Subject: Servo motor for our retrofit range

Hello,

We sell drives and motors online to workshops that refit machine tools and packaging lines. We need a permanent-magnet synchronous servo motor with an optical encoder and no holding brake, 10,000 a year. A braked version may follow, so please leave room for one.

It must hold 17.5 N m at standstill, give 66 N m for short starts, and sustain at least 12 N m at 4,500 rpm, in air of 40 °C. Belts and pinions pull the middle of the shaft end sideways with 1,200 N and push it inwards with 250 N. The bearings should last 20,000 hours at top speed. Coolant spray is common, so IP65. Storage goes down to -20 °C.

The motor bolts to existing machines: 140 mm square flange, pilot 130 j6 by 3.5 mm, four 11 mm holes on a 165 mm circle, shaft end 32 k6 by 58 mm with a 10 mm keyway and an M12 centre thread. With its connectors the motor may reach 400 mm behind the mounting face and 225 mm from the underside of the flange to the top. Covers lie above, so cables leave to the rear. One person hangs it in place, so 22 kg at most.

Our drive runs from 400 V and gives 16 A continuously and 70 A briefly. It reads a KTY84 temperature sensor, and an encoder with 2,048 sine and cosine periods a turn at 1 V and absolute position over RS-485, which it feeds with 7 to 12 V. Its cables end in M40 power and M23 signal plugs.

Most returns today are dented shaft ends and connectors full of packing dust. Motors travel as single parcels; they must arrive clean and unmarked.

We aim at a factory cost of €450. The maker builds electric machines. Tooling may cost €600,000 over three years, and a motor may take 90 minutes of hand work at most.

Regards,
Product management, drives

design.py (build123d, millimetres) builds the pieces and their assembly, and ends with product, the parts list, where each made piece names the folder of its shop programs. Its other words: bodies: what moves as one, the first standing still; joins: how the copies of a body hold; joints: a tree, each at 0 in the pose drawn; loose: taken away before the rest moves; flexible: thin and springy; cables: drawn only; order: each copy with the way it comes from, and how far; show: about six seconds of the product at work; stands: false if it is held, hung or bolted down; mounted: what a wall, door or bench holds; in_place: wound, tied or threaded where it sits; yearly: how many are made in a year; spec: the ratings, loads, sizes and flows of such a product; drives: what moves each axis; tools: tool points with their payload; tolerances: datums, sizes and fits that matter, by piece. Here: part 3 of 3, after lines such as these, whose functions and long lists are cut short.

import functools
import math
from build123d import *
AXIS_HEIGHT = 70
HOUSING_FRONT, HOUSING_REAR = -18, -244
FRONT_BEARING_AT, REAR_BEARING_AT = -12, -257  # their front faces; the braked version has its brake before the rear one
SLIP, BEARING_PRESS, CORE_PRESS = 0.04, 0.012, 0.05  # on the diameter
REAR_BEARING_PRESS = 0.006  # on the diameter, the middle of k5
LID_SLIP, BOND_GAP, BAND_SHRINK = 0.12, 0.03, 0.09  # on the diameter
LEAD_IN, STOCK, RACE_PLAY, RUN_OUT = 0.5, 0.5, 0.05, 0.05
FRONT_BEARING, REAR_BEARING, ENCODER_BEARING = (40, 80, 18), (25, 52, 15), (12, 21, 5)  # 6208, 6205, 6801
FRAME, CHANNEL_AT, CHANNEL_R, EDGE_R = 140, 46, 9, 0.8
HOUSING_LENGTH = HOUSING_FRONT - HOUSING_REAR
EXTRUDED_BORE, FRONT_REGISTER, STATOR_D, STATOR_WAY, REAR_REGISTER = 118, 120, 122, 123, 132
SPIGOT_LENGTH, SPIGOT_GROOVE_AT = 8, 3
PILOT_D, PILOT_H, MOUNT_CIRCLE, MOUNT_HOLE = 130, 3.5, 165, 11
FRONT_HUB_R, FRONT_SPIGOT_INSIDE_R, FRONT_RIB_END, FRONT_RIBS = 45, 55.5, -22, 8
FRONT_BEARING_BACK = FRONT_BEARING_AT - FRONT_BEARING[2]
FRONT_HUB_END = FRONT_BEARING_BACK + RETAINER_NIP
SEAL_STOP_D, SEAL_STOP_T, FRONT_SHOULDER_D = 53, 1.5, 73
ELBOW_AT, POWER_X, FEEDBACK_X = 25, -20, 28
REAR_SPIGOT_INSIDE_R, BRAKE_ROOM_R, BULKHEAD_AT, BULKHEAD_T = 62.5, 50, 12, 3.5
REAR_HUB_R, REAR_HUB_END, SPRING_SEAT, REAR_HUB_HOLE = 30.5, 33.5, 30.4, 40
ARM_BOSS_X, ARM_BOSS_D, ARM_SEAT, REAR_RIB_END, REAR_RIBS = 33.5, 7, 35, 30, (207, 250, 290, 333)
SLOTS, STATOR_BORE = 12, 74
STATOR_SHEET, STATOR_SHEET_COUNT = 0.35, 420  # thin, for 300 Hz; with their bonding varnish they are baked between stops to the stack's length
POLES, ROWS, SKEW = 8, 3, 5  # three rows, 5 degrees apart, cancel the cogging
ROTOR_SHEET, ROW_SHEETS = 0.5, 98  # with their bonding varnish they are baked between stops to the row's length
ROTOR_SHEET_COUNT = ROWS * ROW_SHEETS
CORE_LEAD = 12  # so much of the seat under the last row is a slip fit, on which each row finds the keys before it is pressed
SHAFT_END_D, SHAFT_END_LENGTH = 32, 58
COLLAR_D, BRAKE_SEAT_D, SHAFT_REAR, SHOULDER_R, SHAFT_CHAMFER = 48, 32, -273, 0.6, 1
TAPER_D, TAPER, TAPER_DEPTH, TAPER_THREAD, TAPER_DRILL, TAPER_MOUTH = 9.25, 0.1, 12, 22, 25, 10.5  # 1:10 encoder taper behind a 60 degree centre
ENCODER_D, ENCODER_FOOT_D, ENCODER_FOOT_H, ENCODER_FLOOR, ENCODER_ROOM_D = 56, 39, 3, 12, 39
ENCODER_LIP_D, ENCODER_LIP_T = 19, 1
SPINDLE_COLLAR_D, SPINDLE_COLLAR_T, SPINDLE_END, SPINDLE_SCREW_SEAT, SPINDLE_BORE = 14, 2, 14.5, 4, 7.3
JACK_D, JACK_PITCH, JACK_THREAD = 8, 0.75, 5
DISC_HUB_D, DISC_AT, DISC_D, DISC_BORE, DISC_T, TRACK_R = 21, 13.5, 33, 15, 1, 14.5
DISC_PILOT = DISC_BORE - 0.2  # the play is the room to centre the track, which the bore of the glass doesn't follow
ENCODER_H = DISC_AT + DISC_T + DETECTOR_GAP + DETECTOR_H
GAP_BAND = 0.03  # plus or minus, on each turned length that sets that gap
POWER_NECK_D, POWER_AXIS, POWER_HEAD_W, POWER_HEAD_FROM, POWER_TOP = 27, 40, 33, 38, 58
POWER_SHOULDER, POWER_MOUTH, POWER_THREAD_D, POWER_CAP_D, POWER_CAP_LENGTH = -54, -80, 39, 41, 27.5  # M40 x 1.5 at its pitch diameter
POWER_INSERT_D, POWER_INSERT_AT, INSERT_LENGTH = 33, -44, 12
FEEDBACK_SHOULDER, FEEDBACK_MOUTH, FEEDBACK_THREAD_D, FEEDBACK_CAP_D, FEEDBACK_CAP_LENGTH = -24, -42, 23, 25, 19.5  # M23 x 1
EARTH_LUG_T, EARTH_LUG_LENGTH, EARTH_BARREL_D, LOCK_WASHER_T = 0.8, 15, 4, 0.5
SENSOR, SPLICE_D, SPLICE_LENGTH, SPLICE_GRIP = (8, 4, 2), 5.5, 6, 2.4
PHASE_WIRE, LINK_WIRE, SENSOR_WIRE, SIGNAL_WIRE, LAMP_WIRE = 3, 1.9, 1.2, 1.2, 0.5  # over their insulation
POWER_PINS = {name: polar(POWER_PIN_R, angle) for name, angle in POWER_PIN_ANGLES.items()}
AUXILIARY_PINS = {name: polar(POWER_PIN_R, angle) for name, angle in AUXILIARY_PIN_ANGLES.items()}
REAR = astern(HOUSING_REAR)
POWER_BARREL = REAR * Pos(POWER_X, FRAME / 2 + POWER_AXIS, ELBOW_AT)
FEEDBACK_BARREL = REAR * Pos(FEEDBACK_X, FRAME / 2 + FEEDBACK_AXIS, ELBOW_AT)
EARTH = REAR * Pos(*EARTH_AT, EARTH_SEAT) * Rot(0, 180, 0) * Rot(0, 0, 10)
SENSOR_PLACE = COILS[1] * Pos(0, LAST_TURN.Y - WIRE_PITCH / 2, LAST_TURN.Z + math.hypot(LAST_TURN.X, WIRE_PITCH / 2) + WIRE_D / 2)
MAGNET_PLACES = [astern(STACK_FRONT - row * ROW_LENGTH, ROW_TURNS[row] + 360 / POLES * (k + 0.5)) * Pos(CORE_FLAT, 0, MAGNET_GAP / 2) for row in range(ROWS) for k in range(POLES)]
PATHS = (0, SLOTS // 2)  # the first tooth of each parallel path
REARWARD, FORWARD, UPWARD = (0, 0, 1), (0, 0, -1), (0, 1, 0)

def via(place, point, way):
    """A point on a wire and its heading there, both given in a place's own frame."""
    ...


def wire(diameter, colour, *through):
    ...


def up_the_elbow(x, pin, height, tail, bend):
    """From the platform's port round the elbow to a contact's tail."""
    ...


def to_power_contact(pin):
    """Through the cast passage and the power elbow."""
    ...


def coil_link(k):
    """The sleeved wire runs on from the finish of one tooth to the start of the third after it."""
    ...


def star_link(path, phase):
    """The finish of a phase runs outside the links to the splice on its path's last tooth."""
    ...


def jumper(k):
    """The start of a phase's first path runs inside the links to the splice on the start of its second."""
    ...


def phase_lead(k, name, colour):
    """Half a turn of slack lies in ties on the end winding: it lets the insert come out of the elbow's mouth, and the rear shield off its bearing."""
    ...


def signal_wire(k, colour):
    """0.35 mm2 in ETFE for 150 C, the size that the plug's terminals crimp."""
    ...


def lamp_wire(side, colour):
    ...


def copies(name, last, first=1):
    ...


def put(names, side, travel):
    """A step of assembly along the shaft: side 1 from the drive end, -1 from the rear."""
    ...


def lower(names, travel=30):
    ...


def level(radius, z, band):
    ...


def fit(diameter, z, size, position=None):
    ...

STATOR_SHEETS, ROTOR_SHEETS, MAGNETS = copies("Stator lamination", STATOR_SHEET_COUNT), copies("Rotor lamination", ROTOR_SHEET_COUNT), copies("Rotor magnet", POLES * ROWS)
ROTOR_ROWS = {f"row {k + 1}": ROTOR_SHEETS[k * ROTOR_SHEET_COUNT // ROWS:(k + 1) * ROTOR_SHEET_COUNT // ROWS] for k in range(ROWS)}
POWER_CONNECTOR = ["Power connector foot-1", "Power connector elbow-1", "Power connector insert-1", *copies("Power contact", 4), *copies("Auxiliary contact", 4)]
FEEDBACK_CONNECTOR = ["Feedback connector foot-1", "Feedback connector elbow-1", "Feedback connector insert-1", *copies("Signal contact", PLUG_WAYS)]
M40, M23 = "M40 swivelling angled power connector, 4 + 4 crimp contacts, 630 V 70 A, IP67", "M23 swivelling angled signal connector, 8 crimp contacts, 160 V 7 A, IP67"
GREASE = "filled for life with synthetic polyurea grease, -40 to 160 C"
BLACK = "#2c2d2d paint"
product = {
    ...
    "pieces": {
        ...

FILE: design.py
        "Encoder spindle": {"folder": "encoder_spindle", "material": "stainless steel 303", "finish": "stainless steel"},
        "Disc hub": {"folder": "disc_hub", "material": "stainless steel 303", "finish": "stainless steel"},
        "Encoder board": {"folder": "encoder_board", "material": "FR4", "finish": "green plastic"},
        "Encoder guard": {"folder": "encoder_guard", "material": "PBT-GF30", "finish": "#2a5fa8 plastic"},
        "Torque arm": {"folder": "torque_arm", "material": "stainless spring steel 301", "finish": "stainless steel", "flexible": True},
        "Lead grommet": {"folder": "lead_grommet", "material": "silicone", "finish": "grey rubber"},
        "Label": {"folder": "label", "material": "PET", "finish": "#dcdcda plastic"},
        "Rating plate": {"folder": "rating_plate", "material": "PET", "finish": "#b8babc plastic"},
        "Rotor magnet": {"bought": "sintered NdFeB N38UH magnet 50 x 24 x 4, crowned, nickel plated", "material": "NdFeB", "finish": "nickel", "grams": 28.5},  # magnetised north and south by turns once the rotor is banded and balanced
        "Rotor band": {"bought": "aramid fibre tape with epoxy resin, class H", "material": "aramid", "finish": "#c9a227 plastic", "grams": 20},
        "Board dowel": {"bought": "ISO2338 2.5x6"},
        "Core key": {"bought": "round-ended parallel key 6x6x140, DIN 6880 key steel", "material": "steel C45", "finish": "steel"},
        "Front bearing inner": {"bought": f"ball bearing 6208-2Z C3, 40x80x18, {GREASE}", "finish": "steel", "grams": 115},
        "Front bearing outer": {"bought": f"ball bearing 6208-2Z C3, 40x80x18, {GREASE}", "finish": "steel", "grams": 260},
        "Rear bearing inner": {"bought": f"ball bearing 6205-2Z C3, 25x52x15, {GREASE}", "finish": "steel", "grams": 40},
        "Rear bearing outer": {"bought": f"ball bearing 6205-2Z C3, 25x52x15, {GREASE}", "finish": "steel", "grams": 90},
        "Encoder bearing inner": {"bought": f"ball bearing 6801-2Z, 12x21x5, {GREASE}", "finish": "steel", "grams": 2},
        "Encoder bearing outer": {"bought": f"ball bearing 6801-2Z, 12x21x5, {GREASE}", "finish": "steel", "grams": 4},
        "Shaft circlip": {"bought": "circlip DIN 471 40x1.75", "material": "spring steel", "finish": "blackened steel", "flexible": True},
        "Core circlip": {"bought": "circlip DIN 471 36x1.75", "material": "spring steel", "finish": "blackened steel", "flexible": True},
        "Encoder wave spring": {"bought": "wave washer for a 21 bearing, 17.5x20.7x0.25, free height 1.7, 20 N at 1", "material": "spring steel", "finish": "blackened steel", "flexible": True},
        "Wave spring": {"bought": "wave washer for a 52 bearing, 44x51.5x0.6, free height 3.6, 140 N at 2.4", "material": "spring steel", "finish": "blackened steel", "flexible": True},
        "Lip seal": {"bought": "radial shaft seal DIN 3760 A 40x55x7 FKM", "material": "rubber FKM", "finish": "brown rubber", "grams": 9},
        "Front O ring": {"bought": "ORING 116x2", "material": "rubber FKM"},
        "Rear O ring": {"bought": "ORING 129x1.5", "material": "rubber FKM"},
        "Bearing O ring": {"bought": "ORING 51.5x1.5", "material": "rubber FKM"},
        "Lid O ring": {"bought": "ORING 96x1.5", "material": "rubber FKM"},
        "Power O ring": {"bought": "ORING 30x2", "material": "rubber FKM"},
        "Feedback O ring": {"bought": "ORING 19x1.5", "material": "rubber FKM"},
        # Every screw is precoated with thread lock but the earth screw, which has its toothed washer
        "Shield screw": {"bought": "ISO4762 M5x20", "finish": "blackened steel"},
        "Lid screw": {"bought": "ISO7045 M4x10", "finish": "blackened steel"},
        "Power foot screw": {"bought": "ISO4762 M4x10", "finish": "blackened steel"},
        "Feedback foot screw": {"bought": "ISO4762 M3x8", "finish": "blackened steel"},
        "Retainer screw": {"bought": "ISO4762 M4x10", "finish": "blackened steel"},
        "Earth screw": {"bought": "ISO4762 M4x8"},
        "Encoder screw": {"bought": "ISO4762 M3x6"},
        "Guard screw": {"bought": "ISO4762 M3x8"},
        "Spindle screw, thread lock": {"bought": "ISO4762 M4x30"},  # precoated, as the shaft reverses
        "Lock washer": {"bought": "toothed lock washer DIN 6797 A 4.3", "material": "spring steel", "finish": "zinc steel"},
        "Earth lug": {"bought": "ring terminal DIN 46234 4-2.5, tinned copper", "material": "copper", "finish": "tin"},
        "Winding splice": {"bought": "insulated hot-crimp splice terminal, bore 4, for three wires of 4 to 6 mm2 in all", "material": "copper", "finish": "white plastic", "grams": 1},
        "Temperature sensor": {"bought": "KTY84-130 temperature sensor in a sleeve", "finish": "white plastic", "grams": 0.5},
        "Code disc": {"bought": "chrome-on-glass code disc 33 x 15 x 1, 2048 lines with nonius tracks", "material": "glass", "finish": "chrome", "grams": 1.7},
        "Encoder lamp": {"bought": "850 nm encoder LED in a hermetic TO-46 can with a collimating lens, case isolated, -40 to 125 C", "finish": "nickel", "grams": 0.3},
        "Encoder socket": {"bought": "Molex DuraClik 502352-0800 right-angle socket, 8 ways, -40 to 125 C", "finish": "#e8e0c8 plastic", "grams": 1.2},
        "Encoder plug": {"bought": "Molex DuraClik ISL 560123-0800 keyed plug with retainer and crimp terminals, 8 ways, -40 to 125 C", "finish": "white plastic", "grams": 1.2},
        "Power connector foot": {"bought": M40, "material": "zinc", "finish": BLACK, "grams": 75},
        "Power connector elbow": {"bought": M40, "material": "zinc", "finish": BLACK, "grams": 230},
        "Power connector insert": {"bought": M40, "material": "PBT-GF30 V0", "finish": "orange plastic", "grams": 13},
        "Power contact": {"bought": M40, "material": "brass C360", "finish": "gold", "grams": 2.7},
        "Auxiliary contact": {"bought": M40, "material": "brass C360", "finish": "gold", "grams": 0.7},
        "Feedback connector foot": {"bought": M23, "material": "zinc", "finish": BLACK, "grams": 12},
        "Feedback connector elbow": {"bought": M23, "material": "zinc", "finish": BLACK, "grams": 90},
        "Feedback connector insert": {"bought": M23, "material": "PBT-GF30 V0", "finish": "green plastic", "grams": 4},
        "Signal contact": {"bought": M23, "material": "brass C360", "finish": "gold", "grams": 0.15},
        "Power dust cap": {"bought": "push-on dust cap, size M40", "material": "LDPE", "finish": "#2c2d2d plastic", "grams": 5},
        "Feedback dust cap": {"bought": "push-on dust cap, size M23", "material": "LDPE", "finish": "#2c2d2d plastic", "grams": 2},
    },
    "bodies": {
        "frame": ["Housing-1"],
        "rotor": ["Shaft-1", *copies("Core key", 2), *ROTOR_SHEETS, *MAGNETS, *copies("Rotor end plate", 2), "Rotor band-1", *copies("Band ring", 2), "Front bearing inner-1", "Rear bearing inner-1", "Shaft circlip-1", "Core circlip-1",
                  "Encoder spindle-1", *copies("Encoder bearing inner", 2), "Disc hub-1", "Code disc-1", "Spindle screw, thread lock-1"],
        "shaft cap": ["Shaft cap-1"],
        "power cap": ["Power dust cap-1"],
        "feedback cap": ["Feedback dust cap-1"],
    },
    "joins": [
        # The stator's stack and each row of the rotor are baked into blocks by their bonding varnish; the wound stator is impregnated
        *[[a, b, "glue"] for stack in (STATOR_SHEETS, *ROTOR_ROWS.values()) for a, b in zip(stack, stack[1:])],
        *[[sheet, "Housing-1", "press"] for sheet in STATOR_SHEETS],
        # The rotor's rows are tight up to the seat's lead; every twentieth sheet is listed for them
        *[[sheet, "Shaft-1", "press"] for sheet in ROTOR_SHEETS[10:-round(CORE_LEAD / ROTOR_SHEET):20]],
        # Resin bonds each liner to all sheets, each coil to both its liners and each magnet to its whole row; one partner is listed
        *[[name, STATOR_SHEETS[STATOR_SHEET_COUNT // 2], "glue"] for name in copies("Slot liner", SLOTS)],
        ["End insulator-1", STATOR_SHEETS[0], "glue"], ["End insulator-2", STATOR_SHEETS[-1], "glue"],
        *[[coil, liner, "glue"] for coil, liner in zip(copies("Coil", SLOTS), copies("Slot liner", SLOTS))],
        *[[wedge, liner, "glue"] for wedge, liner in zip(copies("Slot wedge", SLOTS), copies("Slot liner", SLOTS))],
        ["Temperature sensor-1", "Coil-2", "glue"], *[[name, f"Coil-{tooth}", "crimp"] for name, tooth in zip(copies("Winding splice", 5), (7, 8, 9, 6, 12))],
        *[[name, ROTOR_SHEETS[int((k // POLES + 0.5) * ROTOR_SHEET_COUNT / ROWS)], "glue"] for k, name in enumerate(MAGNETS)],
        *[[name, "Shaft-1", "press"] for name in ("Rotor end plate-1", "Front bearing inner-1", "Rear bearing inner-1")], ["Rotor end plate-2", "Shaft-1", "glue"],
        *[["Rotor band-1", name, "glue"] for name in copies("Rotor end plate", 2)],
        # The rings are shrunk over the band before the rotor is soaked in epoxy
        *[[name, "Rotor band-1", "press"] for name in copies("Band ring", 2)],
        *[[ring, plate, "glue"] for ring, plate in zip(copies("Band ring", 2), copies("Rotor end plate", 2))],
        ["Shaft circlip-1", "Shaft-1", "snap"], ["Core circlip-1", "Shaft-1", "snap"],
        ["Lip seal-1", "Flange shield-1", "press"],
        *[[name, "Encoder spindle-1", "press"] for name in copies("Encoder bearing inner", 2)], ["Disc hub-1", "Encoder spindle-1", "glue"],
        *[[name, "Encoder body-1", "glue"] for name in copies("Encoder bearing outer", 2)], *[[name, "Encoder body-1", "press"] for name in copies("Board dowel", 2)],
        ["Code disc-1", "Disc hub-1", "glue"], ["Encoder lamp-1", "Encoder body-1", "glue"], ["Encoder socket-1", "Encoder board-1", "solder"],
        ["Encoder plug-1", "Encoder socket-1", "press"],  # it latches, and a finger on the latch frees it
        ["Lead grommet-1", "Rear shield-1", "press"],
        ["Label-1", "Housing-1", "glue"], ["Rating plate-1", "Housing-1", "glue"],
    ],
    # Each elbow also swivels stiffly in its foot, through 270 degrees as sold; that is set once, at installation, and is not listed
    "joints": [
        {"name": "shaft", "type": "hinge", "on": "frame", "moves": "rotor", "at": [FRONT_BEARING_AT - FRONT_BEARING[2] / 2, 0, AXIS_HEIGHT], "axis": [1, 0, 0]},
        # The three shipping caps are pulled off before use
        {"name": "shaft cap", "type": "slide", "on": "rotor", "moves": "shaft cap", "at": [SHAFT_END_LENGTH / 2, 0, AXIS_HEIGHT], "axis": [1, 0, 0], "range": [0, 90], "loose": True},
        {"name": "power cap", "type": "slide", "on": "frame", "moves": "power cap", "at": list((POWER_BARREL * Pos(0, 0, -POWER_MOUTH)).position), "axis": [-1, 0, 0], "range": [0, 45], "loose": True},
        {"name": "feedback cap", "type": "slide", "on": "frame", "moves": "feedback cap", "at": list((FEEDBACK_BARREL * Pos(0, 0, -FEEDBACK_MOUTH)).position), "axis": [-1, 0, 0], "range": [0, 45], "loose": True},
    ],
    # The rated torque is that at standstill, with 130 W lost in the copper. The iron adds 140 W at 4500 rpm; frame and flange shed about 250 W at 100 C in air of 40 C.
    # With the eddy losses in wire and magnets, 17.5 N m lasts to 3000 rpm and 14 N m to 4500.
    "drives": [{"joint": "shaft", "by": ["Coil-1", "Rotor magnet-1"], "rated": 17.5, "peak": 66, "speed": 4500 * 6, "brake": False}],
    "tools": [{"on": "Shaft-1", "at": [SHAFT_END_LENGTH / 2, 0, AXIS_HEIGHT], "payload_kg": 122}],  # 1,200 N of radial load
    # Power: the cabinet's drive gives three phases of 400 to 480 V, 14.2 A lasting and 60 A peak, to contacts U, V and W; 2.5 mm2 leads reach the splices on
    # teeth 7, 8 and 9, and jumpers from there teeth 1, 2 and 3. Each path runs through two coils to its star point, on tooth 6 or 12. PE goes to the earth lug.
    # Fuses and overcurrent protection are the drive's.
    # Temperature: the drive feeds 2 mA through T1 and T2 to the KTY84, and cuts the current at 155 C. BR+ and BR- are spare.
    # Encoder: the drive gives 7 to 12 V at 80 mA through the feedback connector to J1 of the board, whose 5 V rail feeds the lamp and the chips;
    # sine, cosine, their references and the RS-485 pair come back the same way. The stop circuit is the drive's.
    "cables": [
        *[phase_lead(k, name, colour) for k, (name, colour) in enumerate((("U", "brown"), ("V", "black"), ("W", "grey")))],
        *[jumper(k) for k in range(3)],
        *[coil_link(first + k) for first in PATHS for k in range(3)],
        *[star_link(path, phase) for path in range(2) for phase in range(2)],
        wire(PHASE_WIRE, "#9acd32", via(EARTH, (0, EARTH_LUG_LENGTH, LOCK_WASHER_T + EARTH_BARREL_D / 2), UPWARD), via(REAR, (-34, 24, 6), (0.25, 1, 0.4)), via(REAR, (-29, 39, 18), (0.15, 0.8, 1)),
             *up_the_elbow(POWER_X, POWER_PINS["PE"], POWER_AXIS, POWER_INSERT_AT, 11)),
        *[wire(SENSOR_WIRE, colour, via(SENSOR_PLACE, (x, -SENSOR[1] / 2, SENSOR[2] / 2), (0, -1, 0)), via(SENSOR_PLACE, (x, -7, 6), REARWARD), *to_power_contact(AUXILIARY_PINS[name]))
          for name, x, colour in (("T1", 2, "red"), ("T2", -2, "white"))],
        *[signal_wire(k, colour) for k, colour in enumerate(("red", "blue", "white", "brown", "pink", "black", "grey", "green"))],
        lamp_wire(1, "red"), lamp_wire(-1, "black"),
    ],
    "order": [
        {"group": "stator", "steps": [
            {"put": STATOR_SHEETS[:1]}, *[put(sheet, -1, 5) for sheet in STATOR_SHEETS[1:]],
            put(copies("Slot liner", SLOTS), -1, 160), put("End insulator-1", 1, 20), put("End insulator-2", -1, 20),
            {"put": copies("Coil", SLOTS), "in_place": "wound"}, put(copies("Slot wedge", SLOTS), -1, 190), put(["Temperature sensor-1", *copies("Winding splice", 5)], -1, 20)]},
        *[{"group": name, "steps": [{"put": row[:1]}, *[put(sheet, -1, 5) for sheet in row[1:]]]} for name, row in ROTOR_ROWS.items()],
        {"group": "rotor", "steps": [
            {"put": ["Shaft-1"]}, put("Rotor end plate-1", -1, 240), lower(["Core key-1"]), {"put": ["Core key-2"], "from": [0, 0, -1], "travel": 30}, *[put(f"@{name}", -1, 240) for name in ROTOR_ROWS],
            *[{"put": [name], "from": list(place.x_axis.direction), "travel": 15} for name, place in zip(MAGNETS, MAGNET_PLACES)], put("Rotor end plate-2", -1, 90), put("Core circlip-1", -1, 90),
            {"put": ["Rotor band-1"], "in_place": "wound"}, put("Band ring-1", 1, 120), put("Band ring-2", -1, 90),
            # Once cured, the rotor is trimmed to G2.5 with a half key in its keyway, by drilling both end plates; those holes differ from rotor to rotor
            put(["Rear bearing inner-1", "Rear bearing outer-1"], -1, 30)]},
        {"group": "drive end", "steps": [
            {"put": ["Flange shield-1"]}, put(["Front bearing inner-1", "Front bearing outer-1"], -1, 40), put("Front O ring-1", -1, 30), put("Bearing retainer-1", -1, 20), put(copies("Retainer screw", 4), -1, 20),
            put("@rotor", -1, 110), put("Shaft circlip-1", 1, 80), put("Lip seal-1", 1, 80)]},
        {"group": "rear end", "steps": [
            {"put": ["Rear shield-1"]}, put(["Wave spring-1", "Rear O ring-1", "Lock washer-1"], 1, 50), put("Bearing O ring-1", 1, 50), put("Earth lug-1", 1, 30), put("Earth screw-1", 1, 40)]},
        {"group": "spindle", "steps": [
            {"put": ["Encoder spindle-1"]}, put(["Encoder bearing inner-1", "Encoder bearing outer-1"], -1, 25), put("Encoder wave spring-1", -1, 25),
            # The hub, bonded flush with the spindle's end, sets the second bearing on the spring; the outer rings are bonded under that preload
            put(["Encoder bearing inner-2", "Encoder bearing outer-2"], -1, 25), put("Disc hub-1", -1, 15)]},
        {"group": "encoder", "steps": [
            {"put": ["Encoder body-1"]}, put(copies("Board dowel", 2), -1, 15), put("@spindle", -1, 40), put("Encoder lamp-1", 1, 25),
            # The spindle turns under a camera while the disc is nudged until its track is centred within 0.004 (1 arc minute); ultraviolet light then sets the adhesive
            put("Code disc-1", -1, 15), put("Encoder board-1", -1, 15), put(["Encoder socket-1", *copies("Encoder screw", 2)], -1, 15),
            put("Torque arm-1", 1, 30), put(copies("Encoder screw", 4, 3), 1, 30)]},
        {"put": ["Housing-1"]}, put("@stator", -1, 220),
        put("@drive end", 1, 270), put(copies("Shield screw", 4), 1, 40),
        # The winding's leads, with their contacts crimped on, are drawn up the port in one sleeve before the shield goes home
        put("@rear end", -1, 50), put(copies("Shield screw", 8, 5), -1, 80),
        # Foot and elbow come as one unit: a straight driver sets the two screws beside the elbow's nose, and after half a turn of the swivel the other two
        lower(["Power O ring-1", "Feedback O ring-1"]), lower([POWER_CONNECTOR[0], FEEDBACK_CONNECTOR[0]]), lower(copies("Power foot screw", 4) + copies("Feedback foot screw", 4)),
        lower([POWER_CONNECTOR[1], FEEDBACK_CONNECTOR[1]]),
        # The power contacts click into their insert outside the elbow's mouth; the encoder's harness comes on its insert and goes in terminals first,
        # which then click into the plug in the open chamber and are locked by its retainer
        put(POWER_CONNECTOR[2:], -1, 45), put(FEEDBACK_CONNECTOR[2:], -1, 30),
        put("Lead grommet-1", -1, 30), put("@encoder", -1, 50), put(["Spindle screw, thread lock-1", *copies("Encoder screw", 6, 5)], -1, 60),
        {"put": ["Encoder plug-1"], "path": [[0, -5, 5], [-20, 0, 0]]}, put("Encoder guard-1", -1, 20), put(copies("Guard screw", 2), -1, 20),
        {"group": "lid", "steps": [{"put": ["Lid-1"]}, put("Lid O ring-1", 1, 15)]}, put("@lid", -1, 60), put(copies("Lid screw", 4), -1, 20),
        {"put": ["Label-1"], "from": [0, -1, 0], "travel": 10}, {"put": ["Rating plate-1"], "from": [0, 1, 0], "travel": 10},
        put("Shaft cap-1", 1, 70), put(["Power dust cap-1", "Feedback dust cap-1"], -1, 40),
    ],
    "show": [
        {"move": {"shaft cap": 90, "power cap": 45, "feedback cap": 45}, "seconds": 1},
        {"move": {"shaft": 90}, "seconds": 0.6}, {"move": {"shaft": -90}, "seconds": 0.8}, {"move": {"shaft": 1440}, "seconds": 2.6, "steady": True},
        {"move": {"shaft cap": 0, "power cap": 0, "feedback cap": 0}, "seconds": 1},
    ],
    # Housing, shaft and both bearing seats hold the wave spring's room within 0.3: 105 to 175 N
    "tolerances": {
        "Housing": {"general": "ISO 2768-mK", "datums": [[0, FRAME / 2 - 2, 0], [FRONT_REGISTER / 2, 0, SPIGOT_LENGTH]],
                    "features": [fit(FRONT_REGISTER, SPIGOT_LENGTH, "H7"), fit(STATOR_D, HOUSING_LENGTH / 2, "H7", RUN_OUT), fit(REAR_REGISTER, HOUSING_LENGTH - SPIGOT_LENGTH / 2, "H7", RUN_OUT),
                                 level(FRAME / 2 - 2, HOUSING_LENGTH, 0.1)]},
        "Flange shield": {"datums": [[0, FRAME / 2 - 2, HOUSING_FRONT], [(FRONT_REGISTER - SLIP) / 2, 0, HOUSING_FRONT - 1]],
                          "features": [fit(FRONT_REGISTER - SLIP, HOUSING_FRONT - 1, "js7"), fit(FRONT_BEARING[1], FRONT_BEARING_AT - 8, "JS7", RUN_OUT), fit(PILOT_D, 1, [-0.011, 0.014], RUN_OUT),  # the pilot is j6
                                       level(FRONT_SHOULDER_D / 2 + 1, FRONT_BEARING_AT, 0.04), level(FRONT_HUB_R - 2, FRONT_HUB_END, 0.04)]},
        "Rear shield": {"datums": [[0, 2 - FRAME / 2, 0], [(REAR_REGISTER - SLIP) / 2, 0, -1]],
                        "features": [fit(REAR_REGISTER - SLIP, -1, "js7"), fit(REAR_BEARING[1], BULKHEAD_AT + 10, "H6", RUN_OUT), level(REAR_HUB_HOLE / 2 + 3, SPRING_SEAT, 0.05),
                                     level(ARM_BOSS_X + 2.5, ARM_SEAT, 0.1)]},
        "Shaft": {"datums": [[COLLAR_D / 2 - 1.5, 0, FRONT_BEARING_BACK], [(FRONT_BEARING[0] + BEARING_PRESS) / 2, 0, FRONT_BEARING_AT - 8]],
                  "features": [fit(SHAFT_END_D + BEARING_PRESS, SHAFT_END_LENGTH / 2, [-0.01, 0.006]), fit(FRONT_BEARING[0] + BEARING_PRESS, FRONT_BEARING_AT - 8, "js5"),
                               fit(REAR_BEARING[0] + REAR_BEARING_PRESS, REAR_BEARING_AT - 8, [-0.004, 0.005]), level(BRAKE_SEAT_D / 2 - 1.5, REAR_BEARING_AT, 0.1), level(TAPER_D, SHAFT_REAR, 0.1)]},
        # Body, spindle and hub hold the detector between 0.3 and 0.6 from the disc
        "Encoder body": {"datums": [[0, ENCODER_ROOM_D / 2 + 1, ENCODER_H], [(ENCODER_BEARING[1] + BOND_GAP) / 2, 0, ENCODER_FLOOR / 2]], "features": [level(ENCODER_LIP_D / 2 + 0.5, ENCODER_LIP_T, GAP_BAND)]},
        "Disc hub": {"datums": [[DISC_PILOT / 2 - 0.5, 0, DISC_AT + DISC_T - ENCODER_FLOOR], [(ENCODER_BEARING[0] + BOND_GAP) / 2, 0, DISC_T]], "features": [level(DISC_HUB_D / 2 - 1, DISC_AT - ENCODER_FLOOR, GAP_BAND)]},
        "Encoder spindle": {"datums": [[SPINDLE_COLLAR_D / 2 - 0.4, 0, ENCODER_LIP_T], [ENCODER_BEARING[0] / 2, 0, ENCODER_FLOOR / 2]],
                            "features": [fit(ENCODER_BEARING[0], ENCODER_FLOOR / 2, [-0.006, 0]),  # a push fit, which leaves the thin rings their clearance
                                         level(JACK_D / 2 + 1, SPINDLE_END, GAP_BAND)]},
    },
    "stands": False,
    "mounted": ["Flange shield-1"],
    "spec": {
        "grams": 18000, "size": [None, FRAME, 202], "volts": 400, "ip": 65, "rpm": 4500, "mates": [["Flange shield-1", "PCD 165"], ["Shaft-1", "M12"]],
        "celsius": [-20, 100], "ambient": 105,  # from cold storage to the frame at rated load; the air in the shut encoder chamber is warmer still
        "loads": [{"on": "Shaft-1", "newtons": 1200, "way": [0, 0, -1], "at": [SHAFT_END_LENGTH / 2, 0, AXIS_HEIGHT]},
                  {"on": "Shaft-1", "newtons": 250, "way": [-1, 0, 0], "at": [SHAFT_END_LENGTH, 0, AXIS_HEIGHT]}, {"joint": "shaft", "newton_metres": 66}],
    },
}
